Hand-over note after the visit to a maker of teaching robots that sells through hobby and school dealers.

They want a six-legged walking robot for technology lessons and open evenings, about 100 a year. It is a middle-priced product: schools compare prices, but it must survive pupils.

What it must do:
- Walk on level, smooth indoor floors, one metre in under 40 s, with 0.2 kg on its back.
- Lift its feet 25 mm in mid-step and keep 35 mm under the body, because cables lie about.
- Walk for 20 minutes on a charge. Charging must not mean removing a cover or a battery.
- Stay within 650 mm across with the legs straight out (the depth of a school desk) and within 170 mm height when standing (the shelf).
- Weigh no more than 2.6 kg ready to walk, without the 0.2 kg.
- Survive a 100 mm drop on to its feet without a bent leg.
- Stop by one switch that cuts all power, and come to no harm if power fails while it stands.

What it must fit:
- The drives run on 6 V, the voltage for which the dealers stock chargers and spares.
- Commands come through the maker's plug-in 2.4 GHz radio module: 3.3 V, two rows of ten pins at 2 mm pitch, rows 22 mm apart.
- Pupils add their own servos, so at least three spare servo outputs are needed.

Dealers hold little stock. They don't want left and right versions of a spare leg, and a worn drive must be something that they already sell. A teacher should be able to change a leg with hand tools.

Use is in dry rooms. How it is made, and by whom, is open.

**Design reasoning**

**Loads from the brief**

I size for the full allowance, 2.6 kg plus 0.2 kg. With three feet down, the lone middle leg on one side carries half: 2.8 × 9.81 / 2 = 14 N. With all six down each foot carries 4.6 N. I take rubber on tile at a friction of 0.7. The other case is the 100 mm drop.

**1. Two driven axes a leg, not three**

Each leg has a vertical swing axis and a level lift axis, so twelve servos. A third axis would let a foot move in a straight line at any height. It would also add six servos of 55 g and about 30 g of joint each, some 0.5 kg. That takes my estimate of 2.5 kg to 3.0 kg, over the limit. The price of two axes is that the body can't change height without its feet skidding.

**2. The foot comes back under the lift axis**

With a foot 100 mm outside the lift axis, 14 N asks 1.4 N·m, more than a standard servo's 1.08 N·m stall torque. So the leg runs out over its servo and then curves back as a deep claw. The toe stands 14 mm outside the lift axis, or 16 mm at the ends of a stride.

| Axis | Needs | Servo gives |
|---|---|---|
| Lift, walking | 14 N × 0.016 m = 0.22 N·m | 0.36 lasting, 1.08 stall |
| Lift, rising from the floor on six feet | 4.6 × 0.082 + 0.7 × 4.6 × 0.070 = 0.60 N·m | 1.08, for a moment |
| Swing, foot blocked | 0.7 × 14 × 0.070 = 0.69 N·m | 1.08, for a moment |

The lasting figure is a third of stall, my assumption.

**3. Stride and leg spacing**

The swing axes stand 110 mm apart along the body and 130 mm from its middle. At ±14° the toes travel 2 × 67.9 × tan 14° = 34 mm in a one-second step. Neighbouring claws, 22 mm wide and reaching 161 mm, then pass 11 mm apart. The standing legs open by about 1° toward the stride ends, which keeps the toes on a straight track.

**4. Hips from one yoke, used twelve times**

Hung on its horn alone, a leg would put 14 × 0.070 = 0.98 N·m of tilt on the servo's output bearing. A U-shaped yoke holds each servo at both ends instead: the horn at one end, and at the other a 3 × 6 × 2.5 mm flanged bearing on a shoulder screw. Two yokes, 12 mm wide to bear the drop, cross back to back in a lap 1.5 mm deep, drawn together by one M3 screw. The lap's flanks keep them square. The 54 mm gap takes 53 mm of servo and horn, so a tall servo isn't squeezed. All legs are the same hand.

**5. A frame of two plates**

Each swing servo drops through an arm 28 mm wide, which leaves 3.75 mm of metal on either side. One 1.9 mm plate alone would see 14 N × 98.5 mm / 4.5 mm³, about 300 MPa, and yield. A small servo plate 18 mm above the base plate turns that moment into about 70 N of push and pull, 5 MPa, plus modest bending between posts.

**6. Leg and claw**

The strip over the servo is 5052-H32, 16 × 3.04 mm. Its neck yields at 16 × 3.04² / 6 × 193 MPa = 4.8 N·m; I estimate 4.5 N·m for the drop. A channel 22 mm wide and 114 mm deep can't be folded round a brake punch, so two flat 1.9 mm cheeks are welded to the strip. Their tenons start 33 mm beyond the neck, so the weld heat doesn't soften it. A steel angle ties the servo's outer ear to the strip. Two turned spacers hold the cheeks apart, and the lower one carries the rubber toe.

**7. Batteries below, boards between the plates**

The servo pack is 43 mm high and the logic pack 12.5 mm. Above the deck, with the boards on top of them, they would lift the radio's aerial past 200 mm. Below it, the strap still clears the floor by 40 mm, and the hard case of the lower pack, with the strap under it, is what the robot sits on. The servo pack is 6 V, 3 Ah. The logic has its own 7.2 V pack, so stalling servos can't pull its supply down. The radio sits at the tail, with its aerial just behind the edge of the aluminium cover, which would shield it.

**Bought parts**

Standard servos with idler boss and 25-tooth horn, bearings, M3 posts, packs, strap, radio, a two-pole 20 A switch, a 15 A fuse, and screws.

**Cables**

The lift servos' leads loop below the hips. All servo leads are tied to the base plate and plug into the servo board. That board has sixteen outputs, each with a resettable fuse; four are spare. The main supply comes up through a grommet at the front.

**Making, at 100 a year**

- Base plate, servo plates, cover: laser-cut 5052, anodised; no tooling to pay off.
- Switch panel, legs, servo angles: laser-cut and folded. Ear holes near bends are drilled afterwards.
- Cheeks: laser-cut, welded to the legs, then painted with them.
- Yokes: laser-cut from 6061 plate and milled; the holes of both arms are drilled in one jig.
- Spacers: turned 6061. Nut bars: laser-cut steel, tapped.
- Toes: moulded natural rubber. Battery pads: cut rubber sheet.
- Boards: etched and assembled FR4.

**Assembly and service**

1. Screw posts to the base plate, thread the strap, fit boards and switch panel.
2. Add the servo plates with their swing servos, centred, and push on the horns.
3. Press bearings into yokes, join the yokes in pairs and slide the hips on.
4. Push toes on to spacers, fit them between the cheeks, screw in the lift servos and slide the legs into the hips.
5. Slide the packs into the strap from the side, tie and plug the leads, fit the cover.

A leg comes off with a pivot screw, a centre screw and two horn screws. Its lead unplugs under the cover, once its ties are cut. The controller then has to store the new joint's zero.

**Check against the brief**

- One metre in 40 s: met by calculation, 30 s.
- Foot lift 25 mm: met, 31 mm in mid-step. Body clearance 35 mm: met, 40 mm.
- Payload 0.2 kg: met, included in the servo loads above.
- 20 minutes: met by calculation. All twelve servos at their lasting torque draw 6 A, and 3 Ah lasts 30 minutes.
- Charging in place: met; both packs unplug at the tail. The 7.2 V pack needs its own charger setting.
- 650 mm across: met, 590 mm at the widest lift angle. 170 mm high: met, 149 mm to the aerial tip.
- 2.6 kg: to be weighed; 2.5 kg estimated, 0.1 kg of it for leads and board parts.
- 100 mm drop: to be worked out and tested. It isn't shown that the yokes hold: the margins there, at the neck and at the strip's screw hole are thin, and the load is only my estimate. Before release it must be worked out from the legs' stiffness, also for a landing on fewer than six feet; if it comes out higher, the yokes' backs and the strip must be thicker. The same blow, 4.5 N·m / 0.034 m = 132 N on a foot, bends the upright yoke's back with 132 × 0.068 / 2 = 4.5 N·m at its screw hole. Over (12 − 3.2) × 3.5² / 6 = 18 mm³ that makes 250 MPa, against a yield of 276 MPa; a yoke 8 mm wide would see 460 MPa and bend. The lift servos see 1.8 N·m, above their stall torque, so the drop test must also cover the servos' gears, and the servo's maker must first say what they bear. If that is less, the toe has to stand closer to the lift axis, and the strip must be thicker, as the toe's lever on its neck then grows.
- One switch: met; it breaks both supplies. Power failure: to be tested; there are no brakes.
- 6 V drives, radio module, three spare outputs: met, with 6 V servos, 3.3 V sockets for two rows of ten pins at 2 mm pitch, 22 mm apart, and four spare outputs.
- One leg for all corners, hand tools: met. The lift servo's lead needs 208 to 297 mm, depending on the corner, so a spare leg carries the longest and its slack is tied up.
- Stocked drives: to be confirmed with the dealers, as the servo must be the version with an idler boss.
- Price: not costed.

Weak spots:
- There are no end stops, so only the controller keeps neighbouring legs apart. That stays open: the swing axes need stops, or the buyer must agree to do without them.
- A lone middle leg would need 0.7 × 14 × 0.111 + 0.19 = 1.28 N·m to skid inward, more than stall. Height changes therefore happen with six feet down.

**Hot servos**

A servo that is left stalled takes 6 V × 1.5 A = 9 W, and can burn a pupil's fingers or start a fire. A resettable fuse that holds the stall current would guard only the lead. So the fuse of each output holds 0.65 A, above the 0.5 A of lasting torque, and trips at 1.3 A, below stall. Rising from the floor takes 1.5 × 0.60 / 1.08 = 0.83 A for a moment. Whether the fuse bears that, and cuts off a stalled servo before it gets too hot, has to be tested.

design.py (build123d, millimetres) builds the pieces and their assembly, and ends with product, the parts list, where each made piece names the folder of its shop programs. Its other words: bodies: what moves as one, the first standing still; joins: how the copies of a body hold; joints: a tree, each at 0 in the pose drawn; order: each copy with the way it comes from, and how far; show: about six seconds of the product at work; carries: the load of its use; yearly: how many are made in a year; spec: the ratings, loads, sizes and flows of such a product; drives: what moves each axis; tools: tool points with their payload; balances: it walks, flies, swims or balances; harnesses: wires and cables with their ends, holds and runs, cut to length; tolerances: datums, sizes and fits that matter, by piece. Part 1 of 2:

FILE: design.py
"""Six-legged walker: twelve hobby servos, a swing and a lift axis on each leg. The head points to +x."""
from collections import defaultdict
from math import cos, degrees, radians, sin

from build123d import *


# Standard-size servo. Z is its output axis, X its length; z = 0 lies midway between the arms of its yoke.
SERVO_L, SERVO_W, SERVO_MID = 40.5, 20, 10
SERVO_BOTTOM, SERVO_LID, SERVO_HUMP, SERVO_COLLAR = -20, 16, 18, 19.5
SERVO_SEAMS = (-14, 6)
BOTTOM_BEVEL, LID_BEVEL, HUMP_BLEND = 2, 3, 1.2
LABEL_L, LABEL_H, LABEL_Z, LABEL_DEPTH = 33, 14, -4, 0.3
CASE_SCREW_IN, CASE_SCREW_D, CASE_SCREW_H, CORNER_NOTCH, NOTCH_DEPTH = 2.5, 3.5, 1.5, 4.75, 2
EAR_Z, EAR_T, EAR_L, EAR_W, EAR_HOLE = 9, 2.5, 54, 18, 4.2
EAR_PITCH_X, EAR_PITCH_Y = 48, 10  # standard servo mounting pattern
EAR_TOP = EAR_Z + EAR_T
EAR_NEAR, EAR_FAR = SERVO_MID - EAR_PITCH_X / 2, SERVO_MID + EAR_PITCH_X / 2
EAR_YS = (-EAR_PITCH_Y / 2, EAR_PITCH_Y / 2)
SERVO_NEAR = SERVO_MID - SERVO_L / 2
GROMMET_L, GROMMET_W, GROMMET_H, LEAD_Z = 3, 4, 3, -17
LEAD_ROOM = 3.75  # beyond the grommet, for the lead to fold up as the servo goes through the plates
SPLINE_D, SPLINE_ROOT, SPLINE_TEETH, SPLINE_TOP = 5.9, 5.4, 25, 23.2  # 25T servo spline
SHAFT_END, SPLINE_THREAD = 14, 7
BOSS_END, BOSS_D, BOSS_PILOT, BOSS_THREAD = -26, 8, 4, 5  # idler boss in the bottom cap
HORN_HUB_D, HORN_HUB_Z, HORN_WEB_Z, HORN_T, HORN_HOLES, HORN_MID_R, HORN_TIP_R = 9, 19.8, 25.5, 2.5, (-10, 10), 4, 3.5
CAP_D, CAP_H, CENTRE_SCREW_L = 5.5, 3, 8  # ISO 4762 M3
PILOT_D = CAP_D + 0.1  # the centre screw's head stands half in the horn and half in the yoke, and centres them

# MF63 flanged bearing
BEARING_BORE, BEARING_D, BEARING_W, FLANGE_D, FLANGE_T, RING_D = 3, 6, 2.5, 7.2, 0.6, 4.2
BEARING_SEAT = BEARING_D - 0.013  # middle of ISO 286 P6: pressed in from outside up to its flange, the ring is held by this fit alone
# Pivot screw: the inner ring floats on its shoulder, 0.9 from the head, so that a tall or short servo puts no thrust on it
PIVOT_D, PIVOT_L, PIVOT_THREAD, PIVOT_HEAD_D, PIVOT_HEAD_H = BEARING_BORE - 0.02, 10, 4, 5, 2

M2, M3, M2_CLEAR, M3_CORE, M3_CLOSE, M3_CLEAR = 2, 3, 2.2, 2.5, 3.2, 3.4
NUT_AF, NUT_H, LOCK_NUT_H, WASHER_D, WASHER_T = 5.5, 2.4, 4, 7, 0.5
STRIP_SCREW_L, COLLAR_D, COLLAR_T = 10, 6.9, 0.6  # ISO 7380-2 M3
LEAD_IN = 0.3
POST_AF, POST_STUD, POST_THREAD = 5, 6, 8
NUT_BAR_W, NUT_BAR_T = 6.4, 3.04

# Yoke. Two cross back to back in a shallow lap and make a hip.
YOKE_W, YOKE_GAP, YOKE_ARM, YOKE_BACK = 12, 54, 3.5, 5
YOKE_REACH, YOKE_TAIL, YOKE_R_OUT, YOKE_R_IN = 28.5, 14, 9, 4.5
YOKE_H, HORN_TOP = YOKE_GAP + 2 * YOKE_ARM, YOKE_GAP / 2
LAP_W, LAP_DEPTH, LAP_R, LAP_BREAK = YOKE_W + 0.05, 1.5, 0.38, 0.4
LAP_FLOOR = YOKE_REACH - LAP_DEPTH
HIP_LINK = 2 * LAP_FLOOR

# Leg. Its origin is on the lift axis (Y), X points outward.
LEG_T, BEND_R = 3.04, 3.8
STRIP_W, STRIP_Z, STRIP_START, DIP_X, DIP = 16, 12.5, -11, 46, 6
STRIP_TOP = STRIP_Z + LEG_T
TAB_W, TAB_END, WING_END, WING_HEEL = 7, -9, -2, 4
TAB_OUT, TAB_NECK = EAR_NEAR + TAB_W / 2, 5.5  # the tab is narrower at its bend, to pass the back of the yoke
ANGLE_T, ANGLE_R = 1.52, 1.6
ANGLE_OUT = ANGLE_R + ANGLE_T
TAB_ROOT, ANGLE_ROOT = EAR_TOP - BEND_R, EAR_Z - ANGLE_OUT
ANGLE_X0, ANGLE_W, ANGLE_END, ANGLE_SCREW_X = 30.6, 15, -5, 39
# Claw, measured from the underside of the strip where it dips
CLAW = Pos(DIP_X, 0, STRIP_Z - BEND_R) * Rot(0, DIP, 0) * Pos(0, 0, BEND_R)
CLAW_W, CLAW_X0, CLAW_X1, CLAW_FLARE, CHEEK_T = 22, 9, 61, (1, 8), 1.9
TENON_X, TENON_L, TENON_PLAY = 44, 22, 0.2  # far out, so that its weld leaves the neck of the strip hard
CLAW_BACK = [(52, -59), (8, -114.5)]
CLAW_BELLY = [(8, -55), (-4.5, -105)]
CLAW_TIP = (-2, -114.3)
WINDOWS = [[(18, -6), (52, -6), (48.5, -45), (17.5, -45)], [(14, -68.5), (39, -68.5), (20, -97), (6, -97)]]
WINDOW_R, WINDOW_BULGE = 4, 1
BRIDGE_AT, TOE_AT = (31, -59), (3, -108)
SPACER_D, SPACER_L, SPACER_THREAD = 8, CLAW_W - 2 * CHEEK_T, 7
# The rubber toe cannot turn: it is stretched over the lower spacer, and that spacer's screws squeeze it between the cheeks
TOE_STRETCH, TOE_SQUEEZE = 1, 0.8
TOE_D, TOE_BORE, TOE_L = 18.5, SPACER_D - TOE_STRETCH, SPACER_L + TOE_SQUEEZE

STANCE, SWING_RANGE, LIFT_RANGE = 14, 60, 60
LEGS = [("right rear", -1, -1, -9, -10), ("right middle", 0, -1, 56, STANCE), ("right front", 1, -1, 42, STANCE),
        ("left front", 1, 1, -56, 11), ("left middle", 0, 1, -53, STANCE), ("left rear", -1, 1, 32, STANCE)]
STANDING_TOE = (Rot(0, STANCE, 0) * CLAW * Pos(TOE_AT[0], 0, TOE_AT[1])).position
AXIS_Z, TOE_REACH = TOE_D / 2 - STANDING_TOE.Z, HIP_LINK + STANDING_TOE.X

# Body
HIP_PITCH, HIP_Y, POST_YS = 110, 130, (66, 84)
PLATE_T, FRAME_POST, COVER_POST = 1.9, 18, 13
SERVO_PLATE_Z = AXIS_Z + EAR_Z - PLATE_T
DECK_Z = SERVO_PLATE_Z - FRAME_POST
BASE_Z, COVER_Z = DECK_Z - PLATE_T, AXIS_Z + EAR_Z + COVER_POST
BODY_END, TAB_Y, END_TAB, MID_TAB = 137.5, 92, (101, 118), (18, 10)
FLANK, FLANK_R = (48, 62), 360
ARM_W, ARM_TIP_R, ARM_ROOT, SERVO_PLATE_ROOT, SERVO_PLAY = 28, 20, 45, 59, 0.25
POST_XS = [HIP_Y - y for y in POST_YS]  # in the frame of a swing servo
# Cover openings. A crescent: its two tips, and a point on each of its two arcs.
END_CRESCENT = [(119.5, -46), (119.5, 46), (131.5, 0), (125.5, 0)]
WING_CRESCENT = [(-111, 7), (-2, 11), (-55, 22.5), (-55, 16)]
SIDE_CRESCENT = [(2, 46), (82, 32), (40, 52), (40, 46)]
SHOULDER = [(-51, 42), (-9, 32), (-9, 49)]
EYE = [(87, 12), (106, 7), (106, 25)]
GRILLE_X, GRILLE_L, GRILLE_W, GRILLE_GAP, GRILLE_BRIDGE = 37.5, 59, 47, 7.5, 5
LOUVRE_L, LOUVRE_W, LOUVRE_PITCH = 35, 4.5, 9
TIE_X, TIE_Y, ARM_TIE_Y, TIE_SLOT = 60, 50, 76, (7, 2.5)
SUPPLY_TIES, TAIL_TIES, TIE_BRIDGE = [(-38, 32), (42, 32)], [(-84, -42), (-84, 42)], 7
LEAD_WAY_X, LEAD_WAY_D, GROMMET_WALL, GROMMET_LIP = 76, 22, 1.5, 2  # the grommet passes the XT60 plug

# Batteries, under the base plate
PACK_X, PACK_L, PACK_W, LOGIC_PACK_H = 13, 74, 47, 12.5
PACK_H, PACK_SHOULDER = 43, 14  # two sub-C cells (IEC HR23/43) nested on three; the shoulders clear the screw heads above them
PAD_L, PAD_W, PAD_T = 46, 44, 0.5  # a non-slip pad on top of each pack
STRAP_W, STRAP_T = 25, 1
PACK_Z = BASE_Z - PAD_T - PACK_H
LOGIC_PACK_Z = PACK_Z - PAD_T - LOGIC_PACK_H
PACK_LEAD_Y = 18
PACK_SLIDE = (PACK_W + STRAP_W) / 2 + 1

# Switch panel under the tail, with the main switch and the fuse
PANEL_X, PANEL_W, PANEL_H, PANEL_FLANGE, PANEL_R = -113, 76, 25, 16, 2
PANEL_OUT = PANEL_R + PLATE_T
PANEL_DROP, SWITCH_Y, FUSE_Y = 14, 20, -16
M12, M12_FLAT, M12_PLAY, M12_L, PANEL_NUT_AF, PANEL_NUT_H = 12, 5.4, 0.1, 10, 15, 2.5  # M12 x 0.75 bushing with a flat
SWITCH_BODY, SWITCH_TABS, LEVER_L, LEVER_THROW = (18, 29, 18), (10, 20), 17, 11
FUSE_CAP_D, FUSE_CAP_H, FUSE_BODY_D, FUSE_BODY_L, FUSE_TABS = 15, 9, 10.5, 24, 8
SPADE = (6.3, 0.8, 8)  # standard 6.3 tab

# Boards, in the x and y of the body
BOARD_T, CONTROLLER_POST, BOARD_SPACER, CONTROLLER_END = 1.6, 10, 5, -128
CONTROLLER_OUTLINE = [(-46, -36), (-46, 38), (-148, 38), (-148, 0), (CONTROLLER_END, 0), (CONTROLLER_END, -36)]
CONTROLLER_HOLES = [(x, y) for x in (-103, -51) for y in (-31, 31)]
PANEL_HOLES = CONTROLLER_HOLES[:2]
SERVO_BOARD_OUTLINE = [(45, -22), (45, 22), (-42, 22), (-42, -22)]
SERVO_BOARD_HOLES = [(x, y) for x in (-37, 40) for y in (-17, 17)]
CONTROLLER_Z, SERVO_BOARD_Z = DECK_Z + CONTROLLER_POST, DECK_Z + BOARD_SPACER
HEADER_PITCH, CONTROLLER_LINK, SERVO_BOARD_LINK, LOGIC_INLET_Y, SWITCH_INLET_Y = 10, (-60, 0), (-38, 0), -27, -9
LINK_NETS = ["GND", "SDA", "SCL", "ENABLE", "SENSE"]
SERVO_VOLTS, STALL_AMPS, FUSE_AMPS, SPARE_CHANNELS = 6, 1.5, 15, 4
RADIO_AT, RADIO_W, RADIO_L, RADIO_ROWS, RADIO_PITCH, RADIO_H = (-134, 18), 24.4, 27.6, 22, 2, 6  # XBee footprint
RADIO_T, AERIAL_AT, AERIAL_H = 1, (-3, 13.5), 30

# Free lengths of the servo leads, by the leg's row
LIFT_LEAD, SWING_LEAD, ARM_TO_EDGE = 162, {-1: 120, 0: 92, 1: 120}, {-1: 80, 1: 54}
PLUG_LEAD = {-1: (45, 55), 0: (37, 46), 1: (55, 45)}
UNDER_YOKE = [(34, -19, -9), (27, -24, -21), (8, -30, -20)]  # the lift lead hangs in a loop under the level yoke

UP = (Align.CENTER, Align.CENTER, Align.MIN)
DOWN = (Align.CENTER, Align.CENTER, Align.MAX)
REARWARD = Rot(0, -90, 0)


def hip_place(along, side, z=0):
    """On a swing axis, with X pointing straight out from the body."""
    return Pos(along * HIP_PITCH, side * HIP_Y, z) * Rot(0, 0, 90 * side)


SERVO_SEATS = [hip_place(along, side) * Rot(0, 0, 180) for _, along, side, _, _ in LEGS]


# ---------------------------------------------------------------- shared sketches

def crescent(tip_a, tip_b, outer, inner):
    with BuildSketch() as slot:
        with BuildLine():
            ThreePointArc(tip_a, outer, tip_b)
            ThreePointArc(tip_b, inner, tip_a)
        make_face()
        fillet(slot.vertices(), 0.6)
    return slot.sketch


def rounded_polygon(corners, radius):
    with BuildSketch() as shape:
        with BuildLine():
            Polyline(*corners, close=True)
        make_face()
        fillet(shape.vertices(), radius)
    return shape.sketch


def body_outline():
    """The beetle shape that cover and base plate share, with its eyes and end crescents."""
    with BuildSketch() as body:
        with BuildLine():
            ThreePointArc((END_TAB[1], -TAB_Y), (BODY_END, 0), (END_TAB[1], TAB_Y))
            for s in (1, -1):
                Polyline((END_TAB[1], s * TAB_Y), (END_TAB[0], s * TAB_Y), (END_TAB[0], s * FLANK[0]))
                RadiusArc((END_TAB[0], s * FLANK[0]), (MID_TAB[0], s * FLANK[1]), -s * FLANK_R)
                SagittaArc((MID_TAB[0], s * FLANK[1]), (MID_TAB[1], s * TAB_Y), -s)
                Line((MID_TAB[1], s * TAB_Y), (0, s * TAB_Y))
            mirror(about=Plane.YZ)
        make_face()
        with PolarLocations(0, 2):
            add(crescent(*END_CRESCENT), mode=Mode.SUBTRACT)
        for s in (1, -1):
            add(rounded_polygon([(x, s * y) for x, y in EYE], 1), mode=Mode.SUBTRACT)
    return body.sketch


def arm_outline(root):
    """An arm of the body, from y = root to its round tip, in the frame of its swing servo."""
    with BuildSketch() as arm:
        Circle(ARM_TIP_R)
        Rectangle(2 * HIP_Y, ARM_W, mode=Mode.INTERSECT)
        Rectangle(HIP_Y - root, ARM_W, align=(Align.MIN, Align.CENTER))
    return arm.sketch


def servo_opening():
    """Opening for a standard servo with its grommet and lead, and the holes of the four posts."""
    with BuildSketch() as opening:
        with Locations((SERVO_MID, 0)):
            RectangleRounded(SERVO_L + 2 * SERVO_PLAY, SERVO_W + 2 * SERVO_PLAY, 1)
        with Locations((SERVO_NEAR, 0)):
            RectangleRounded(2 * (GROMMET_L + LEAD_ROOM), GROMMET_W + 2 * SERVO_PLAY, 1)
        with Locations(*[(EAR_NEAR, y) for y in EAR_YS], *[(x, 0) for x in POST_XS]):
            Circle(M3_CLOSE / 2)
    return opening.sketch


def strip_outline():
    """The strip over the lift servo, with a wing to its inner ear."""
    tab_in = TAB_OUT - TAB_NECK
    with BuildSketch() as strip:
        Polygon((STRIP_START, -STRIP_W / 2), (DIP_X, -STRIP_W / 2), (DIP_X, STRIP_W / 2), (WING_END, STRIP_W / 2),
                (TAB_OUT, TAB_ROOT - 1.5), (TAB_OUT, TAB_ROOT), (tab_in, TAB_ROOT), (tab_in, WING_HEEL),
                (STRIP_START, 0), align=None)
    return strip.sketch


def tab_outline():
    top = STRIP_Z - BEND_R
    with BuildSketch() as tab:
        with Locations((EAR_NEAR, TAB_END)):
            Rectangle(TAB_W, top - TAB_END, align=(Align.CENTER, Align.MIN))
        chamfer(tab.vertices().group_by(Axis.Y)[-1].sort_by(Axis.X)[0], TAB_W - TAB_NECK)
        fillet(tab.vertices().group_by(Axis.Y)[0], 2)
    return tab.sketch


def claw_top_outline():
    """The top of the claw, with a notch for the tenon of each cheek."""
    half = [(0, STRIP_W / 2), (CLAW_FLARE[0], STRIP_W / 2), (CLAW_FLARE[1], CLAW_W / 2), (CLAW_X1, CLAW_W / 2)]
    with BuildSketch() as top:
        Polygon(*[(x, -y) for x, y in half], *reversed(half), align=None)
        with Locations((TENON_X, 0)), GridLocations(0, CLAW_W, 1, 2):
            Rectangle(TENON_L + TENON_PLAY, 2 * CHEEK_T, mode=Mode.SUBTRACT)
    return top.sketch


def angle_top_outline():
    with BuildSketch() as top:
        with Locations((ANGLE_X0, ANGLE_END)):
            Rectangle(ANGLE_W, ANGLE_ROOT - ANGLE_END, align=Align.MIN)
        fillet(top.vertices().group_by(Axis.Y)[0], 2)
        with Locations((ANGLE_SCREW_X, 0)):
            Circle(M3_CLEAR / 2, mode=Mode.SUBTRACT)
    return top.sketch


def angle_ear_outline():
    top, far = STRIP_Z - ANGLE_OUT, ANGLE_X0 + ANGLE_W
    with BuildSketch() as ear:
        Polygon((ANGLE_X0, top), (ANGLE_X0, TAB_END), (ANGLE_X0 + TAB_W, TAB_END), (ANGLE_X0 + TAB_W, 0),
                (far, top - 5), (far, top), align=None)
        fillet([v for v in ear.vertices() if v.Y < top - 1], 2)
    return ear.sketch


def yoke_outline(stock=0):
    """The U, with that much stock on its inside."""
    with BuildSketch() as side:
        with Locations((-YOKE_TAIL, 0)):
            Rectangle(YOKE_TAIL + YOKE_REACH, YOKE_H, align=(Align.MIN, Align.CENTER))
        with Locations((-YOKE_TAIL, stock - YOKE_GAP / 2)):
            Rectangle(YOKE_TAIL + YOKE_REACH - YOKE_BACK - stock, YOKE_GAP - 2 * stock, align=Align.MIN, mode=Mode.SUBTRACT)
        fillet(side.vertices().group_by(Axis.X)[1], YOKE_R_IN - stock)
        fillet(side.vertices().group_by(Axis.X)[-1], YOKE_R_OUT)
        chamfer(side.vertices().group_by(Axis.X)[0], 2 * LEAD_IN)
    return side.sketch


def bushing_outline(play=0):
    """The flat keeps switch and fuse holder from turning in the panel."""
    with BuildSketch() as bushing:
        Circle(M12 / 2 + play)
        with Locations((M12_FLAT + play, 0)):
            Rectangle(M12, M12, align=(Align.MIN, Align.CENTER), mode=Mode.SUBTRACT)
    return bushing.sketch


def panel_flange_outline():
    with BuildSketch() as flange:
        with Locations((PANEL_OUT, 0)):
            Rectangle(PANEL_FLANGE - PANEL_OUT, PANEL_W, align=(Align.MIN, Align.CENTER))
        fillet(flange.vertices().group_by(Axis.X)[-1], 3)
        with Locations(*[(x - PANEL_X, y) for x, y in PANEL_HOLES]):
            Circle(M3_CLEAR / 2, mode=Mode.SUBTRACT)
    return flange.sketch


def panel_face_outline():
    """X points up, from the underside of the base plate."""
    with BuildSketch() as face:
        with Locations((-PANEL_H, 0)):
            Rectangle(PANEL_H - PANEL_OUT, PANEL_W, align=(Align.MIN, Align.CENTER))
        fillet(face.vertices().group_by(Axis.X)[0], 8)
        with Locations((-PANEL_DROP, SWITCH_Y), (-PANEL_DROP, FUSE_Y)):
            add(bushing_outline(M12_PLAY), mode=Mode.SUBTRACT)
    return face.sketch


def spline_outline():
    with BuildSketch() as teeth:
        step = radians(180 / SPLINE_TEETH)
        radii = [SPLINE_D / 2, SPLINE_ROOT / 2] * SPLINE_TEETH
        Polygon(*[(r * cos(k * step), r * sin(k * step)) for k, r in enumerate(radii)], align=None)
    return teeth.sketch


def fold(width, angle=90, thickness=LEG_T, radius=BEND_R):
    """A bend in sheet: its outer face starts at the origin, runs toward +x and turns down."""
    with BuildPart() as bend:
        with BuildSketch(Plane.YZ):
            Rectangle(width, thickness, align=(Align.CENTER, Align.MAX))
        revolve(axis=Axis((0, 0, -radius - thickness), (0, 1, 0)), revolution_arc=angle)
    return bend.part


# ---------------------------------------------------------------- made pieces

def make_cover():
    with BuildPart() as cover:
        with BuildSketch() as plan:
            add(body_outline())
            fillet([v for v in plan.face().outer_wire().vertices() if abs(v.X) > 1], 2)
            with Locations((GRILLE_X, 0)):
                RectangleRounded(GRILLE_L, GRILLE_W, 1, mode=Mode.SUBTRACT)
                RectangleRounded(GRILLE_L - 2 * GRILLE_GAP, GRILLE_W - 2 * GRILLE_GAP, 1)
                Rectangle(GRILLE_BRIDGE, GRILLE_W)
                with GridLocations(0, LOUVRE_PITCH, 1, 3):
                    SlotOverall(LOUVRE_L, LOUVRE_W, mode=Mode.SUBTRACT)
            for s in (1, -1):
                for points in (WING_CRESCENT, SIDE_CRESCENT):
                    add(crescent(*[(x, s * y) for x, y in points]), mode=Mode.SUBTRACT)
                add(rounded_polygon([(x, s * y) for x, y in SHOULDER], 1), mode=Mode.SUBTRACT)
            with Locations(*SERVO_SEATS), Locations(*[(x, 0) for x in POST_XS]):
                Circle(M3_CLEAR / 2, mode=Mode.SUBTRACT)
        extrude(amount=PLATE_T)
    return cover.part


def make_base_plate():
    with BuildPart() as plate:
        with BuildSketch() as plan:
            add(body_outline())
            with Locations(*SERVO_SEATS):
                add(arm_outline(ARM_ROOT))
            corners = plan.face().outer_wire().vertices()
            fillet([v for v in corners if abs(v.Y) < FLANK[1] + 1 or HIP_Y < abs(v.Y) < HIP_Y + ARM_TIP_R - 1], 3)
            with Locations(*SERVO_SEATS):
                add(servo_opening(), mode=Mode.SUBTRACT)
            with Locations(*CONTROLLER_HOLES, *SERVO_BOARD_HOLES):
                Circle(M3_CLEAR / 2, mode=Mode.SUBTRACT)
            with Locations((PACK_X, 0)), GridLocations(PACK_L + 3 * STRAP_T, 0, 2, 1):
                SlotOverall(STRAP_W + 3, 3 * STRAP_T, rotation=90, mode=Mode.SUBTRACT)  # strap slots
            with GridLocations(2 * TIE_X, 2 * TIE_Y, 2, 2):
                SlotOverall(*TIE_SLOT, mode=Mode.SUBTRACT)
            with Locations(*SUPPLY_TIES, *TAIL_TIES), GridLocations(0, TIE_BRIDGE, 1, 2):
                SlotOverall(*TIE_SLOT, mode=Mode.SUBTRACT)
            with Locations((LEAD_WAY_X, 0)):
                Circle(LEAD_WAY_D / 2, mode=Mode.SUBTRACT)
        extrude(amount=PLATE_T)
    return plate.part


def make_servo_plate():
    with BuildPart() as plate:
        with BuildSketch() as plan:
            add(arm_outline(SERVO_PLATE_ROOT))
            fillet([v for v in plan.vertices() if abs(v.Y) > 1], 3)
            add(servo_opening(), mode=Mode.SUBTRACT)
            with Locations(*[(EAR_FAR, y) for y in EAR_YS]):
                Circle(M3_CLOSE / 2, mode=Mode.SUBTRACT)
        extrude(amount=PLATE_T)
    return plate.part


def make_switch_panel():
    """Its origin is where its rear face meets the underside of the base plate."""
    with BuildPart() as panel:
        with BuildSketch():
            add(panel_flange_outline())
        extrude(amount=-PLATE_T)
        add(Pos(PANEL_OUT, 0, 0) * Rot(0, 0, 180) * fold(PANEL_W, 90, PLATE_T, PANEL_R))
        with BuildSketch(Plane(REARWARD)):
            add(panel_face_outline())
        extrude(amount=-PLATE_T)
    return panel.part


def make_yoke():
    with BuildPart() as yoke:
        with BuildSketch(Plane.XZ):
            add(yoke_outline())
            with Locations((YOKE_REACH, 0)):
                RectangleRounded(2 * LAP_DEPTH, LAP_W, LAP_R, mode=Mode.SUBTRACT)
        extrude(amount=YOKE_W / 2, both=True)
        chamfer([e for e in yoke.edges().filter_by(Axis.Y).group_by(Axis.X)[-1] if abs(e.center().Z) < LAP_W], LEAD_IN)
        # The edges of the lap's floor are chamfered to clear the root radii of its mate; the chamfers run out into the flanks
        deep = LAP_DEPTH + LAP_BREAK
        for y in (-YOKE_W / 2, YOKE_W / 2):
            with BuildSketch():
                Polygon((YOKE_REACH - deep, y), (YOKE_REACH, y - deep), (YOKE_REACH, y + deep), align=None)
            extrude(amount=YOKE_W / 2, both=True, mode=Mode.SUBTRACT)
            with Locations(*[Pos(YOKE_REACH - deep, y, z) * Rot(0, 90, 0) for z in (-YOKE_W / 2, YOKE_W / 2)]):
                Cone(0, deep, deep, align=UP, mode=Mode.SUBTRACT)
        with Locations(Plane.YZ.offset(YOKE_REACH)):
            Hole(M3_CLOSE / 2, YOKE_BACK)
        with Locations(*[(x, 0, YOKE_H / 2) for x in HORN_HOLES]):
            Hole(M2_CLEAR / 2, YOKE_ARM)
        with Locations((0, 0, YOKE_H / 2)):
            CounterSinkHole(PILOT_D / 2, PILOT_D / 2 + LEAD_IN, YOKE_ARM, 90)
        with Locations(-Plane.XY.offset(-YOKE_H / 2)):
            CounterSinkHole(BEARING_SEAT / 2, BEARING_D / 2 + LEAD_IN, YOKE_ARM, 90)  # press seat of the MF63 bearing
    return yoke.part


def make_leg():
    with BuildPart() as leg:
        with BuildSketch(Plane.XY.offset(STRIP_Z)):
            add(strip_outline())
        extrude(amount=LEG_T)
        with Locations((ANGLE_SCREW_X, 0, STRIP_TOP)):
            Hole(M3_CLEAR / 2)
        # Tab on the inner ear of the lift servo
        add(Pos(TAB_OUT - TAB_NECK / 2, TAB_ROOT, STRIP_TOP) * Rot(0, 0, 90) * fold(TAB_NECK))
        with BuildSketch(Plane.XZ.offset(-EAR_TOP)):
            add(tab_outline())
        extrude(amount=-LEG_T)
        with Locations(*[Pos(EAR_NEAR, EAR_TOP, z) * Rot(90, 0, 0) for z in EAR_YS]):
            Hole(M3_CLOSE / 2, LEG_T)
        # The dip, and the top of the claw
        add(Pos(DIP_X, 0, STRIP_TOP) * fold(STRIP_W, DIP))
        with BuildSketch(Plane(CLAW)):
            add(claw_top_outline())
        extrude(amount=LEG_T)
    return leg.part


def make_cheek():
    with BuildPart() as cheek:
        with BuildSketch():
            with BuildLine():
                Line((CLAW_X0, 0), (CLAW_X1, 0))
                ThreePointArc((CLAW_X1, 0), *CLAW_BACK)
                ThreePointArc(CLAW_BACK[1], CLAW_TIP, CLAW_BELLY[1])
                ThreePointArc((CLAW_X0, 0), *CLAW_BELLY)
            make_face()
            with Locations((TENON_X, 0)):
                Rectangle(TENON_L, 2 * LEG_T)
            for top_in, top_out, low_out, low_in in WINDOWS:
                with BuildSketch(mode=Mode.SUBTRACT) as window:
                    with BuildLine():
                        Line(top_in, top_out)
                        SagittaArc(top_out, low_out, WINDOW_BULGE)
                        Line(low_out, low_in)
                        SagittaArc(top_in, low_in, WINDOW_BULGE)
                    make_face()
                    fillet(window.vertices(), WINDOW_R)
            with Locations(BRIDGE_AT, TOE_AT):
                Circle(M3_CLEAR / 2, mode=Mode.SUBTRACT)
        extrude(amount=CHEEK_T)
    return cheek.part


def make_servo_angle():
    """Joins the outer ear of the lift servo to the strip; drawn in the leg's frame."""
    with BuildPart() as angle:
        with BuildSketch(Plane.XY.offset(STRIP_Z)):
            add(angle_top_outline())
        extrude(amount=-ANGLE_T)
        add(Pos(ANGLE_X0 + ANGLE_W / 2, ANGLE_ROOT, STRIP_Z) * Rot(0, 0, 90) * fold(ANGLE_W, 90, ANGLE_T, ANGLE_R))
        with BuildSketch(Plane.XZ.offset(-EAR_Z)):
            add(angle_ear_outline())
        extrude(amount=ANGLE_T)
        with Locations(*[Pos(EAR_FAR, EAR_Z, z) * Rot(-90, 0, 0) for z in EAR_YS]):
            Hole(M3_CLOSE / 2, ANGLE_T)
    return angle.part


def make_nut_bar():
    """Takes both screws of a servo ear, so that no spanner is needed beside the case."""
    with BuildPart() as bar:
        with BuildSketch():
            SlotCenterToCenter(EAR_PITCH_Y, NUT_BAR_W, rotation=90)
        extrude(amount=NUT_BAR_T)
        with Locations(*[(0, y, NUT_BAR_T) for y in EAR_YS]):
            Hole(M3 / 2)
    return bar.part


def make_cheek_spacer():
    with BuildPart() as spacer:
        Cylinder(SPACER_D / 2, SPACER_L)
        chamfer(spacer.edges().filter_by(GeomType.CIRCLE), LEAD_IN)
        with Locations(Plane.XY.offset(SPACER_L / 2), -Plane.XY.offset(-SPACER_L / 2)):
            CounterBoreHole(M3_CORE / 2, M3 / 2, SPACER_THREAD)
    return spacer.part


def make_toe():
    """60 Shore A, at its free size; the round edges lead it in between the cheeks."""
    with BuildPart() as toe:
        Cylinder(TOE_D / 2, TOE_L)
        Hole(TOE_BORE / 2)
        fillet(toe.edges().filter_by(GeomType.CIRCLE), 1)
    return toe.part


def make_battery_pad():
    with BuildPart() as pad:
        with BuildSketch():
            RectangleRounded(PAD_L, PAD_W, 3)
        extrude(amount=PAD_T)
    return pad.part


def bare_board(outline, holes):
    with BuildPart() as board:
        with BuildSketch():
            add(rounded_polygon(outline, 2))
            with Locations(*holes):
                Circle(M3_CLOSE / 2, mode=Mode.SUBTRACT)
        extrude(amount=BOARD_T)
    return board.part


def make_controller_board():
    return bare_board(CONTROLLER_OUTLINE, CONTROLLER_HOLES)


def make_servo_board():
    return bare_board(SERVO_BOARD_OUTLINE, SERVO_BOARD_HOLES)


# ---------------------------------------------------------------- bought pieces

def make_servo_case():
    with BuildPart() as case:
        with BuildSketch(Plane.XY.offset(SERVO_BOTTOM)), Locations((SERVO_MID, 0)):
            RectangleRounded(SERVO_L, SERVO_W, 1.5)
        extrude(amount=SERVO_LID - SERVO_BOTTOM)
        chamfer(case.edges().group_by(Axis.Z)[0] + case.edges().group_by(Axis.Z)[-1], 0.5)
        # Bevels along the bottom cap and across the far end of the gear lid
        with BuildSketch(Plane.YZ), Locations((0, SERVO_BOTTOM)), GridLocations(SERVO_W, 0, 2, 1):
            RegularPolygon(BOTTOM_BEVEL, 4)
        extrude(amount=SERVO_L, both=True, mode=Mode.SUBTRACT)
        with BuildSketch(Plane.XZ), Locations((SERVO_NEAR + SERVO_L, SERVO_LID)):
            RegularPolygon(LID_BEVEL, 4)
        extrude(amount=SERVO_W, both=True, mode=Mode.SUBTRACT)
        # A sunk field for the label on each flank
        with Locations((SERVO_MID, 0, LABEL_Z)), GridLocations(0, SERVO_W, 1, 2):
            Box(LABEL_L, 2 * LABEL_DEPTH, LABEL_H, mode=Mode.SUBTRACT)
        # Seams between bottom cap, middle and gear lid
        with BuildSketch(*[Plane.XY.offset(z) for z in SERVO_SEAMS]), Locations((SERVO_MID, 0)):
            Rectangle(SERVO_L + 1, SERVO_W + 1)
            RectangleRounded(SERVO_L - 0.6, SERVO_W - 0.6, 1.2, mode=Mode.SUBTRACT)
        extrude(amount=0.4, mode=Mode.SUBTRACT)
        # Ears
        with BuildSketch(Plane.XY.offset(EAR_Z)), Locations((SERVO_MID, 0)):
            RectangleRounded(EAR_L, EAR_W, 1.5)
            with GridLocations(EAR_PITCH_X, EAR_PITCH_Y, 2, 2):
                Circle(EAR_HOLE / 2, mode=Mode.SUBTRACT)
        extrude(amount=EAR_T)
        # Hump over the gears, and the collar of the output bearing
        with BuildSketch(Plane.XY.offset(SERVO_LID)):
            Circle(9)
            SlotCenterPoint((7, 0), (14, 0), 12)
        extrude(amount=SERVO_HUMP - SERVO_LID)
        fillet(case.edges().group_by(Axis.Z)[-1], HUMP_BLEND)
        with Locations((0, 0, SERVO_HUMP)):
            Cylinder(6.5, SERVO_COLLAR - SERVO_HUMP, align=UP)
        chamfer(case.edges().group_by(Axis.Z)[-1], HUMP_BLEND)
        with Locations((0, 0, SERVO_COLLAR)):
            Hole(SPLINE_D / 2 + 0.05, SERVO_COLLAR - SHAFT_END)
        # Four case screws, in notches at the corners of the bottom cap
        with BuildSketch(Plane.XY.offset(SERVO_BOTTOM)), Locations((SERVO_MID, 0)), GridLocations(SERVO_L, SERVO_W, 2, 2):
            RectangleRounded(2 * CORNER_NOTCH, 2 * CORNER_NOTCH, CORNER_NOTCH - CASE_SCREW_IN)
        extrude(amount=NOTCH_DEPTH, mode=Mode.SUBTRACT)
        with Locations((SERVO_MID, 0, SERVO_BOTTOM + NOTCH_DEPTH - CASE_SCREW_H)):
            with GridLocations(SERVO_L - 2 * CASE_SCREW_IN, SERVO_W - 2 * CASE_SCREW_IN, 2, 2):
                Cylinder(CASE_SCREW_D / 2, CASE_SCREW_H, align=UP)
                fillet(case.edges(Select.LAST).group_by(Axis.Z)[0], CASE_SCREW_H / 2)
                with PolarLocations(0, 2, angular_range=180):
                    Box(1.8, 0.4, 0.6, align=UP, mode=Mode.SUBTRACT)
        # Idler boss; the shoulder of the pivot screw seats in its plain bore
        with Locations((0, 0, BOSS_END)):
            Cylinder(BOSS_D / 2, SERVO_BOTTOM - BOSS_END, align=UP)
        chamfer(case.edges().sort_by(Axis.Z)[0], 1)
        with Locations(-Plane.XY.offset(BOSS_END)):
            CounterBoreHole(M2 / 2, BEARING_BORE / 2, BOSS_PILOT, BOSS_PILOT + BOSS_THREAD)
        with Locations((SERVO_NEAR, 0, LEAD_Z)):
            Box(2 * GROMMET_L, GROMMET_W, GROMMET_H)
    return case.part


def make_servo_output():
    with BuildPart() as output:
        with Locations((0, 0, SHAFT_END)):
            Cylinder(SPLINE_D / 2 + 0.02, SERVO_COLLAR - SHAFT_END, align=UP)
        with BuildSketch(Plane.XY.offset(SERVO_COLLAR)):
            add(spline_outline())
        extrude(amount=SPLINE_TOP - SERVO_COLLAR)
        with Locations((0, 0, SPLINE_TOP)):
            Hole(M3 / 2, SPLINE_THREAD)
    return output.part


def make_horn():
    with BuildPart() as horn:
        with BuildSketch(Plane.XY.offset(HORN_TOP)):
            a, b = HORN_HOLES
            Polygon((a, -HORN_TIP_R), (0, -HORN_MID_R), (b, -HORN_TIP_R), (b, HORN_TIP_R), (0, HORN_MID_R), (a, HORN_TIP_R), align=None)
            with Locations((a, 0), (b, 0)):
                Circle(HORN_TIP_R)
                Circle(M2 / 2, mode=Mode.SUBTRACT)
        extrude(amount=-HORN_T)
        with Locations((0, 0, HORN_TOP)):
            Cylinder(HORN_HUB_D / 2, HORN_TOP - HORN_HUB_Z, align=DOWN)
            CounterBoreHole(M3_CLOSE / 2, PILOT_D / 2, HORN_TOP - HORN_WEB_Z)
        with BuildSketch(Plane.XY.offset(HORN_HUB_Z)):
            add(spline_outline())
        extrude(amount=SPLINE_TOP - HORN_HUB_Z, mode=Mode.SUBTRACT)
    return horn.part


def make_bearing_outer_ring():
    with BuildPart() as ring:
        Cylinder(BEARING_D / 2, BEARING_W - FLANGE_T, align=DOWN)
        chamfer(ring.edges().sort_by(Axis.Z)[0], 0.15)
        Cylinder(FLANGE_D / 2, FLANGE_T, align=UP)
        Hole(RING_D / 2 + 0.05)
    return ring.part


def make_bearing_inner_ring():
    with BuildPart() as ring:
        with Locations((0, 0, FLANGE_T)):
            Cylinder(RING_D / 2, BEARING_W, align=DOWN)
        Hole(BEARING_BORE / 2)
    return ring.part


def make_post(length, stud=0):
    with BuildPart() as post:
        with BuildSketch():
            RegularPolygon(POST_AF / 2, 6, major_radius=False)
        extrude(amount=length)
        with Locations((0, 0, length)):
            Hole(M3 / 2, POST_THREAD if stud else length)
        if stud:
            Cylinder(M3 / 2, stud, align=DOWN)
    return post.part


def make_board_spacer():
    with BuildPart() as spacer:
        Cylinder(3, BOARD_SPACER, align=UP)
        Hole(M3_CLOSE / 2)
    return spacer.part


def make_pan_screw(d, length):
    head_d, head_h = {M2: (4, 1.6), M3: (5.6, 2.4)}[d]  # ISO 7045
    with BuildPart() as screw:
        Cylinder(head_d / 2, head_h, align=UP)
        fillet(screw.edges().sort_by(Axis.Z)[-1], head_h / 2)
        Cylinder(d / 2, length, align=DOWN)
        with Locations(Pos(0, 0, head_h), Pos(0, 0, head_h) * Rot(0, 0, 90)):
            Box(0.9 * d, d / 5, head_h / 2, align=DOWN, mode=Mode.SUBTRACT)
    return screw.part


def make_button_screw(length):
    with BuildPart() as screw:  # ISO 7380 M3
        with BuildSketch(Plane.XZ):
            with BuildLine():
                Polyline((1.3, 1.65), (0, 1.65), (0, -length), (M3 / 2, -length), (M3 / 2, 0), (2.85, 0), (2.85, 0.25))
                RadiusArc((1.3, 1.65), (2.85, 0.25), 3)
            make_face()
        revolve(axis=Axis.Z)
        with BuildSketch(Plane.XY.offset(1.65)):
            RegularPolygon(1, 6, major_radius=False)
        extrude(amount=-1, mode=Mode.SUBTRACT)
    return screw.part


def make_strip_screw():
    with BuildPart() as screw:  # ISO 7380-2 M3
        add(make_button_screw(STRIP_SCREW_L))
        Cylinder(COLLAR_D / 2, COLLAR_T, align=UP)
    return screw.part


def make_centre_screw():
    with BuildPart() as screw:
        Cylinder(CAP_D / 2, CAP_H, align=UP)
        Cylinder(M3 / 2, CENTRE_SCREW_L, align=DOWN)
        with BuildSketch(Plane.XY.offset(CAP_H)):
            RegularPolygon(1.25, 6, major_radius=False)
        extrude(amount=-1.5, mode=Mode.SUBTRACT)
    return screw.part


def make_pivot_screw():
    """Its shoulder stands on z = 0."""
    with BuildPart() as screw:
        Cylinder(PIVOT_D / 2, PIVOT_L, align=UP)
        Cylinder(M2 / 2, PIVOT_THREAD, align=DOWN)
        with Locations((0, 0, PIVOT_L)):
            Cylinder(PIVOT_HEAD_D / 2, PIVOT_HEAD_H, align=UP)
        chamfer(screw.edges().sort_by(Axis.Z)[-1], LEAD_IN)
        with BuildSketch(Plane.XY.offset(PIVOT_L + PIVOT_HEAD_H)):
            RegularPolygon(1, 6, major_radius=False)
        extrude(amount=-1.2, mode=Mode.SUBTRACT)
    return screw.part


def make_ear_screw(length):
    with BuildPart() as screw:  # ISO 10644 M3: the captive washer spreads the load on the plastic ear
        add(Pos(0, 0, WASHER_T) * make_pan_screw(M3, length))
        Cylinder(WASHER_D / 2, WASHER_T, align=UP)
    return screw.part


def make_lock_nut():
    with BuildPart() as nut:  # ISO 10511 M3
        with BuildSketch():
            RegularPolygon(NUT_AF / 2, 6, major_radius=False)
        extrude(amount=NUT_H)
        Cylinder(2.6, LOCK_NUT_H, align=UP)
        fillet(nut.edges().sort_by(Axis.Z)[-1], 0.4)
        Hole(M3 / 2)
    return nut.part


def make_panel_nut():
    with BuildPart() as nut:
        with BuildSketch():
            RegularPolygon(PANEL_NUT_AF / 2, 6, major_radius=False)
        extrude(amount=PANEL_NUT_H)
        Hole(M12 / 2)
    return nut.part


def make_main_switch():
    """Its body bears on the back of the panel at z = 0."""
    with BuildPart() as switch:
        Box(*SWITCH_BODY, align=DOWN)
        fillet(switch.edges().filter_by(Axis.Z), 1.5)
        with BuildSketch():
            add(bushing_outline())
        extrude(amount=M12_L)
        with Locations(Pos(0, 0, M12_L - 1) * Rot(LEVER_THROW, 0, 0)):
            Cone(1.8, 2.6, LEVER_L, align=UP)
        fillet(switch.edges().filter_by(GeomType.CIRCLE).sort_by(Axis.Z)[-1], 2)
        with Locations((0, 0, -SWITCH_BODY[2])), GridLocations(*SWITCH_TABS, 2, 2):
            Box(*SPADE, align=DOWN)
    return switch.part


def make_fuse_holder():
    """Its collar bears on the face of the panel at z = 0."""
    with BuildPart() as holder:
        Cylinder(FUSE_CAP_D / 2, 2, align=UP)
        Cylinder(FUSE_CAP_D / 2 - 1.5, FUSE_CAP_H, align=UP)
        fillet(holder.edges().sort_by(Axis.Z)[-1], 1)
        with BuildSketch():
            add(bushing_outline())
        extrude(amount=-M12_L)
        Cylinder(FUSE_BODY_D / 2, FUSE_BODY_L, align=DOWN)
        with Locations((0, 0, -FUSE_BODY_L)), GridLocations(0, FUSE_TABS, 1, 2):
            Box(*SPADE, align=DOWN)
    return holder.part


def make_grommet():
    with BuildPart() as grommet:
        Cylinder(LEAD_WAY_D / 2 + GROMMET_LIP, PLATE_T + 2 * GROMMET_WALL)
        Hole(LEAD_WAY_D / 2 - GROMMET_WALL)
        fillet(grommet.edges().filter_by(GeomType.CIRCLE), 1)
        with BuildSketch():
            Circle(LEAD_WAY_D)
            Circle(LEAD_WAY_D / 2, mode=Mode.SUBTRACT)
        extrude(amount=PLATE_T / 2, both=True, mode=Mode.SUBTRACT)
    return grommet.part


def make_pack(height, shoulder=0):
    with BuildPart() as pack:
        Box(PACK_L, PACK_W, height, align=UP)
        if shoulder:
            chamfer(pack.edges().filter_by(Axis.Y).group_by(Axis.Z)[-1], shoulder)
        fillet(pack.edges(), 1.5)
    return pack.part


def make_battery_strap():
    height = DECK_Z - LOGIC_PACK_Z
    with BuildPart() as strap:
        with BuildSketch(Plane.XZ), Locations((0, height / 2)):
            RectangleRounded(PACK_L + 2 * STRAP_T, height + 2 * STRAP_T, STRAP_T)
            Rectangle(PACK_L, height, mode=Mode.SUBTRACT)
        extrude(amount=STRAP_W / 2, both=True)
    return strap.part


def make_radio():
    half, back = RADIO_W / 2, -11.5
    with BuildPart() as radio:
        with GridLocations(RADIO_ROWS, 0, 2, 1):
            Box(RADIO_PITCH, 10 * RADIO_PITCH, RADIO_H, align=UP)
        with BuildSketch(Plane.XY.offset(RADIO_H)) as card:
            with Locations((0, back)):
                Rectangle(RADIO_W, RADIO_L, align=(Align.CENTER, Align.MIN))
            chamfer(card.vertices().group_by(Axis.Y)[-1], half / 2)
        extrude(amount=RADIO_T)
    return radio.part


def make_aerial():
    with BuildPart() as aerial:
        Cylinder(1.2, 2, align=UP)
        Cylinder(0.6, AERIAL_H, align=UP)
        with Locations((0, 0, AERIAL_H)):
            Cone(1, 1.5, 6, align=DOWN)
    return aerial.part


# ---------------------------------------------------------------- where each copy goes, and in which order

places = defaultdict(list)
bodies = defaultdict(list, body=[])
order, joins, joints, drives, harnesses = [], [], [], [], []
FLIP = Rot(180, 0, 0)
WIRED = "Logic battery-1"  # the leads are tied and plugged last, before the cover goes on


def copy_of(piece, place, body="body"):
    """Sets one more copy of a piece at that place, and gives its name."""
    places[piece].append(place)
    name = f"{piece}-{len(places[piece])}"
    bodies[body].append(name)
    return name


def point(frame, x=0, y=0, z=0):
    return [round(v, 3) for v in (frame * Pos(x, y, z)).position]


def way(frame, x=0, y=0, z=0):
    return [round(v, 6) for v in (frame * Pos(x, y, z)).position - frame.position]


def step(copies, comes_from=(0, 0, 1), travel=40):
    return {"put": [copies] if isinstance(copies, str) else copies, "from": list(comes_from), "travel": travel}


def fit(piece, frames, body="body", travel=15):
    """The step that puts a piece in each frame, along that frame's Z."""
    return step([copy_of(piece, f, body) for f in frames], way(frames[0], z=1), travel)


def servo_with_horn(case_frame, frame, case_body, hip):
    """A servo's two parts, and the step that pushes its horn on in line with its yoke. The servo is first driven to mid-travel;
    a horn that goes on 25 teeth either way round then lies within 3.6 degrees, and the controller stores the rest as the joint's zero."""
    parts = [copy_of("Servo case", case_frame, case_body), copy_of("Servo output", frame, hip)]
    return parts, fit("Horn", [frame], hip)


def yoke_with_bearing(frame, case_body, hip):
    seat = frame * Pos(0, 0, -YOKE_H / 2) * FLIP
    yoke = copy_of("Yoke", frame, hip)
    rings = [copy_of("Bearing outer ring", seat, hip), copy_of("Bearing inner ring", seat, case_body)]
    joins.append([rings[0], yoke, "press"])
    return [{"put": [yoke]}, step(rings, way(seat, z=1), 10)]


def yoke_screws(frame, case_body, hip):
    """The yoke slides over its servo with 1 of play. Pivot screw and centre screw find the axis; the horn screws then carry the torque."""
    return [fit("Pivot screw", [frame * Pos(0, 0, BOSS_END + BOSS_PILOT) * FLIP], case_body, 20),
            fit("Centre screw", [frame * Pos(0, 0, HORN_WEB_Z)], hip),
            fit("Horn screw", [frame * Pos(x, 0, YOKE_H / 2) for x in HORN_HOLES], hip)]


def ears(frame, x, z, turn=Rot()):
    return [frame * Pos(x, y, z) * turn for y in EAR_YS]


def at_height(z, frames, turn=Rot()):
    return [Pos(0, 0, z) * f * turn for f in frames]


# Base plate and posts
inner_posts = [seat * Pos(x, 0) for seat in SERVO_SEATS for x in POST_XS]
all_posts = inner_posts + [f for seat in SERVO_SEATS for f in ears(seat, EAR_NEAR, 0)]
order += [{"put": [copy_of("Base plate", Pos(0, 0, BASE_Z))]},
          fit("Grommet", [Pos(LEAD_WAY_X, 0, BASE_Z + PLATE_T / 2)]),
          fit("Frame post", at_height(DECK_Z, all_posts)),
          fit("Button screw M3x6", at_height(BASE_Z, all_posts, FLIP))]

# The strap is threaded through its slots while the deck is still bare, and stays there when the packs are changed.
order += [{"put": [copy_of("Battery strap", Pos(PACK_X, 0, LOGIC_PACK_Z))], "in_place": "threaded"}]

# Boards, and the switch panel on the screws of the controller's rear posts
controller_holes, servo_board_holes = [Pos(*p) for p in CONTROLLER_HOLES], [Pos(*p) for p in SERVO_BOARD_HOLES]
radio_seat = Pos(*RADIO_AT, CONTROLLER_Z + BOARD_T)
switch_seat = Pos(PANEL_X + PLATE_T, SWITCH_Y, BASE_Z - PANEL_DROP) * REARWARD
fuse_seat = Pos(PANEL_X, FUSE_Y, BASE_Z - PANEL_DROP) * REARWARD
order += [fit("Button screw M3x14", at_height(BASE_Z, servo_board_holes, FLIP)),
          fit("Board spacer", at_height(DECK_Z, servo_board_holes)),
          fit("Servo board", [Pos(0, 0, SERVO_BOARD_Z)], travel=40),
          fit("Lock nut", at_height(SERVO_BOARD_Z + BOARD_T, servo_board_holes)),
          fit("Board post", at_height(DECK_Z, controller_holes)),
          fit("Button screw M3x6", at_height(BASE_Z, controller_holes[2:], FLIP)),
          step(copy_of("Switch panel", Pos(PANEL_X, 0, BASE_Z)), (0, 0, -1)),
          fit("Button screw M3x8", at_height(BASE_Z - PLATE_T, controller_holes[:2], FLIP)),
          step(copy_of("Main switch", switch_seat), (1, 0, 0), 35),
          fit("Panel nut", [switch_seat * Pos(0, 0, PLATE_T)], travel=35),
          fit("Fuse holder", [fuse_seat], travel=40),
          fit("Panel nut", [fuse_seat * Pos(0, 0, -PLATE_T) * FLIP], travel=35),
          {"group": "controller", "steps": [{"put": [copy_of("Controller board", Pos(0, 0, CONTROLLER_Z))]},
                                            fit("Radio", [radio_seat]), fit("Aerial", [radio_seat * Pos(*AERIAL_AT, RADIO_H + RADIO_T)])]},
          step("@controller"),
          fit("Screw M3x6", at_height(CONTROLLER_Z + BOARD_T, controller_holes))]
# The grommet is folded into its hole and held by its groove
joins += [["Grommet-1", "Base plate-1", "snap"], ["Radio-1", "Controller board-1", "solder"], ["Aerial-1", "Radio-1", "solder"]]


def leg_harness(n, rest, swing_servo, swing_yoke, lift_servo):
    """The two servo leads of leg n: round the hip, tied to the arm and to the edge of the base plate, and plugged into the servo board."""
    leg_name, along, side, _, slope = LEGS[n]
    flank, row = Rot(0, 0, 90 + 90 * side), -along * side  # in this frame the leg lies at -y, in row -1, 0 or 1
    inboard = -row or -1
    holds = {"arm": {"tie": "Base plate-1", "at": point(rest, ARM_TIE_Y - HIP_Y, -10, DECK_Z + 2.5 - AXIS_Z), "along": way(rest, x=1)}}
    round_hip = [*[point(swing_yoke, *p) for p in UNDER_YOKE], point(rest, -28, -26, -14)]
    under_arm = [point(rest, x, y * inboard, LEAD_Z - z) for x, y, z in ((16.5, 4, 0.5), (13, 10.5, 1), (2, 13.5, 1), (-24, 16, 3))]
    runs = [["lift", LIFT_LEAD, *round_hip, "arm"]]
    if row:
        holds["edge"] = {"tie": "Base plate-1", "at": point(flank, row * TIE_X, -TIE_Y - 4.5, DECK_Z + 2.5), "along": way(flank, x=1)}
        runs += [["arm", ARM_TO_EDGE[row], *[point(flank, row * HIP_PITCH, -TIE_Y - 5, DECK_Z + 6)] * (row < 0), "edge"],
                 ["swing", SWING_LEAD[row], *under_arm, point(flank, row * (TIE_X + 20), -TIE_Y - 14, DECK_Z + 3), "edge"]]
    else:
        runs += [["swing", SWING_LEAD[row], *under_arm[:3], point(rest, -18, -18, -13), point(rest, -36, -16, -7), "arm"]]
    ends, wires = {}, []
    for k, (axis, servo) in enumerate((("swing", swing_servo), ("lift", lift_servo))):
        plug, channel = f"{axis}_plug", 2 * n + k
        ends[axis] = {"on": f"Servo case-{channel + 1}", "by": "lead", "at": point(servo, SERVO_NEAR - GROMMET_L, 0, LEAD_Z),
                      "out": way(servo, x=-1), "row": way(servo, y=1), "pitch": 1.2}
        ends[plug] = {"board": "Servo board-1", "ref": f"J{channel + 1}", "keyed": "numbered sleeve"}
        runs.append(["edge" if row else "arm", PLUG_LEAD[row][k], plug])
        wires += [[net, f"{plug}.{pin}", f"{axis}.{pin}", f"AWG26 silicone {colour}", amps] for pin, net, colour, amps in
                  ((1, f"PWM{channel + SPARE_CHANNELS * (side > 0)}", "orange", 0.01), (2, f"VS{channel + 1}", "red", STALL_AMPS), (3, "GND", "brown", STALL_AMPS))]
    return {"name": f"{leg_name} leads", "after": WIRED, "ends": ends, "holds": holds, "wires": wires,
            "runs": [{"via": via, "cover": "bonded"} for via in runs]}

# Legs
for n, (name, along, side, swing, lift) in enumerate(LEGS):
    hip, limb = f"{name} hip", f"{name} leg"
    rest = hip_place(along, side, AXIS_Z)
    swing_servo = rest * Rot(0, 0, 180)
    swing_yoke = rest * Rot(0, 0, swing)
    lift_yoke = swing_yoke * Pos(HIP_LINK, 0, 0) * Rot(-90, 0, 0) * Rot(0, 0, 180)
    leg_frame = swing_yoke * Pos(HIP_LINK, 0, 0) * Rot(0, lift, 0)
    lift_servo = leg_frame * Rot(-90, 0, 0)
    outward = way(swing_yoke, x=1)

    swing_parts, horn_step = servo_with_horn(swing_servo, swing_yoke, "body", hip)
    order += [{"group": f"{name} swing servo", "steps": [
                  {"put": [copy_of("Servo plate", swing_servo * Pos(0, 0, EAR_Z - PLATE_T))]}, step(swing_parts, travel=45),
                  fit("Nut bar", [swing_servo * Pos(EAR_FAR, 0, EAR_Z - PLATE_T) * FLIP], travel=35),
                  fit("Ear screw M3x8", ears(swing_servo, EAR_FAR, EAR_TOP))]},
              step(f"@{name} swing servo", travel=60),
              fit("Ear screw M3x10", ears(swing_servo, EAR_NEAR, EAR_TOP)),
              fit("Cover post", [swing_servo * Pos(x, 0, EAR_Z) for x in POST_XS]), horn_step]

    upright_steps = yoke_with_bearing(swing_yoke, "body", hip)
    level_steps = yoke_with_bearing(lift_yoke, limb, hip)
    order += [{"group": f"{name} lift yoke", "steps": level_steps},
              {"group": hip, "steps": [
                  *upright_steps, step(f"@{name} lift yoke", outward, 20),
                  fit("Button screw M3x12", [swing_yoke * Pos(HIP_LINK - YOKE_REACH + YOKE_BACK, 0, 0) * Rot(0, 90, 0)], hip),
                  fit("Lock nut", [swing_yoke * Pos(YOKE_REACH - YOKE_BACK, 0, 0) * Rot(0, -90, 0)], hip)]},
              step(f"@{hip}", outward, 50), *yoke_screws(swing_yoke, "body", hip)]

    lift_parts, horn_step = servo_with_horn(lift_servo, lift_yoke, limb, hip)
    bridge, tip = (leg_frame * CLAW * Pos(x, 0, z) * Rot(-90, 0, 0) for x, z in (BRIDGE_AT, TOE_AT))
    strip = copy_of("Leg", leg_frame, limb)
    cheeks = [copy_of("Cheek", leg_frame * CLAW * Pos(0, y, 0) * Rot(90, 0, 0), limb) for y in (CLAW_W / 2, -SPACER_L / 2)]
    toe_spacer, toe = copy_of("Cheek spacer", tip, limb), copy_of("Toe", tip, limb)
    # Each tenon is TIG-welded in its notch from above, and dressed flush before the leg is painted.
    joins += [[toe, toe_spacer, "press"], *[[cheek, strip, "weld"] for cheek in cheeks]]
    order += [{"group": f"{name} toe", "steps": [{"put": [toe_spacer]}, step(toe, way(tip, z=1), 25)]},
              {"group": f"{name} lift servo", "steps": [
                  {"put": lift_parts}, step(copy_of("Servo angle", leg_frame, limb), way(leg_frame, x=1), 20),
                  fit("Nut bar", [lift_servo * Pos(EAR_FAR, 0, EAR_Z - ANGLE_T) * FLIP], limb, 35),
                  fit("Ear screw M3x8", ears(lift_servo, EAR_FAR, EAR_TOP), limb)]},
              {"group": limb, "steps": [
                  {"put": [strip]}, step(cheeks, way(leg_frame * CLAW, z=-1), 10),
                  step(copy_of("Cheek spacer", bridge, limb), way(leg_frame, x=1)),
                  step(f"@{name} toe", way(leg_frame, z=-1), 25),
                  *[fit("Button screw M3x8", [f * turn * Pos(0, 0, CLAW_W / 2) for f in (bridge, tip)], limb) for turn in (Rot(), FLIP)],
                  {"put": [f"@{name} lift servo"], "path": [way(leg_frame, z=-2), way(leg_frame, y=-50)]},
                  fit("Nut bar", [lift_servo * Pos(EAR_NEAR, 0, EAR_Z) * FLIP], limb),
                  fit("Screw M3x10", ears(lift_servo, EAR_NEAR, EAR_TOP + LEG_T), limb),
                  fit("Strip screw", [leg_frame * Pos(ANGLE_SCREW_X, 0, STRIP_TOP)], limb),
                  fit("Lock nut", [leg_frame * Pos(ANGLE_SCREW_X, 0, STRIP_Z - ANGLE_T) * FLIP], limb), horn_step]},
              step(f"@{limb}", outward, 50), *yoke_screws(lift_yoke, limb, hip)]

    # The legs of one side share their room: the controller lets neighbours close by 28 degrees while both are within 45 of straight out,
    # by 14 within 56 and by 6 beyond, so for a full swing the others turn away first.
    neighbours = {f"{other} swing": (SWING_RANGE if (place - along) * side < 0 else -SWING_RANGE) - angle
                for other, place, other_side, angle, _ in LEGS if other_side == side and other != name}
    joints += [{"name": f"{name} swing", "type": "hinge", "on": "body", "moves": hip, "at": point(rest), "axis": [0, 0, 1],
                "range": [-SWING_RANGE - swing, SWING_RANGE - swing], "after": neighbours},
               {"name": f"{name} lift", "type": "hinge", "on": hip, "moves": limb, "at": point(leg_frame), "axis": way(leg_frame, y=1),
                "range": [-LIFT_RANGE - lift, LIFT_RANGE - lift]}]
    # Peak is the servo's stall torque; it has no rating without end, so a third of that is taken.
    drives += [{"joint": f"{name} {axis}", "by": parts, "rated": 0.36, "peak": 1.08, "speed": 375, "brake": False}
               for axis, parts in (("swing", swing_parts), ("lift", lift_parts))]
    harnesses.append(leg_harness(n, rest, swing_servo, swing_yoke, lift_servo))

# Batteries, up beside the open strap and sideways into it, and the cover
order += [*[{"put": [copy_of(piece, Pos(PACK_X, 0, z))], "path": [[0, -PACK_SLIDE, 0], [0, 0, -PACK_H]]} for piece, z in
            (("Battery pad", BASE_Z - PAD_T), ("Servo battery", PACK_Z), ("Battery pad", PACK_Z - PAD_T), ("Logic battery", LOGIC_PACK_Z))],
          fit("Cover", [Pos(0, 0, COVER_Z)], travel=40),
          fit("Button screw M3x6", at_height(COVER_Z + PLATE_T, inner_posts))]
# The pads are self-adhesive, and the strap is closed by hook and loop, not by a knot
joins += [["Battery pad-1", "Base plate-1", "glue"], ["Battery pad-2", "Servo battery-1", "glue"],
          *[["Battery strap-1", held, "tie"] for held in ("Base plate-1", "Servo battery-1", "Logic battery-1")]]


def switch_tab(pole, side):
    """The upper pole (1) breaks the servo supply, the lower (-1) the logic supply."""
    return {"on": "Main switch-1", "by": "spade 6.3", "out": [1, 0, 0], "row": [0, 0, 1],
            "at": point(switch_seat, pole * SWITCH_TABS[0] / 2, side * SWITCH_TABS[1] / 2, -SWITCH_BODY[2])}


def fuse_tab(side):
    return {"on": "Fuse holder-1", "by": "spade 6.3", "out": [1, 0, 0], "row": [0, 0, 1], "at": point(fuse_seat, 0, side * FUSE_TABS / 2, -FUSE_BODY_L)}


# Battery leads and the link between the boards. Both packs unplug at the tail for charging: the servo pack at an XT60 pair that hangs free.
pack_end, loop_z = PACK_X - PACK_L / 2, PACK_Z + 7.5
pair_at = [-80, 8, loop_z]
harnesses += [
    {"name": "Servo battery lead", "after": WIRED,
     "ends": {"pack": {"on": "Servo battery-1", "by": "lead", "at": [pack_end, -PACK_LEAD_Y, loop_z], "out": [-1, 0, 0], "row": [0, 1, 0], "pitch": 4},
              "plug": {"by": "XT60", "at": pair_at, "out": [-1, 0, 0], "row": [0, 1, 0], "mates": "Servo supply.plug"}},
     "runs": [["pack", 130, [-100, -PACK_LEAD_Y, loop_z], [-114, -5, loop_z], "plug"]],
     "wires": [["GND", "pack.1", "plug.1", "AWG14 silicone black", FUSE_AMPS], ["PACK", "pack.2", "plug.2", "AWG14 silicone red", FUSE_AMPS]]},
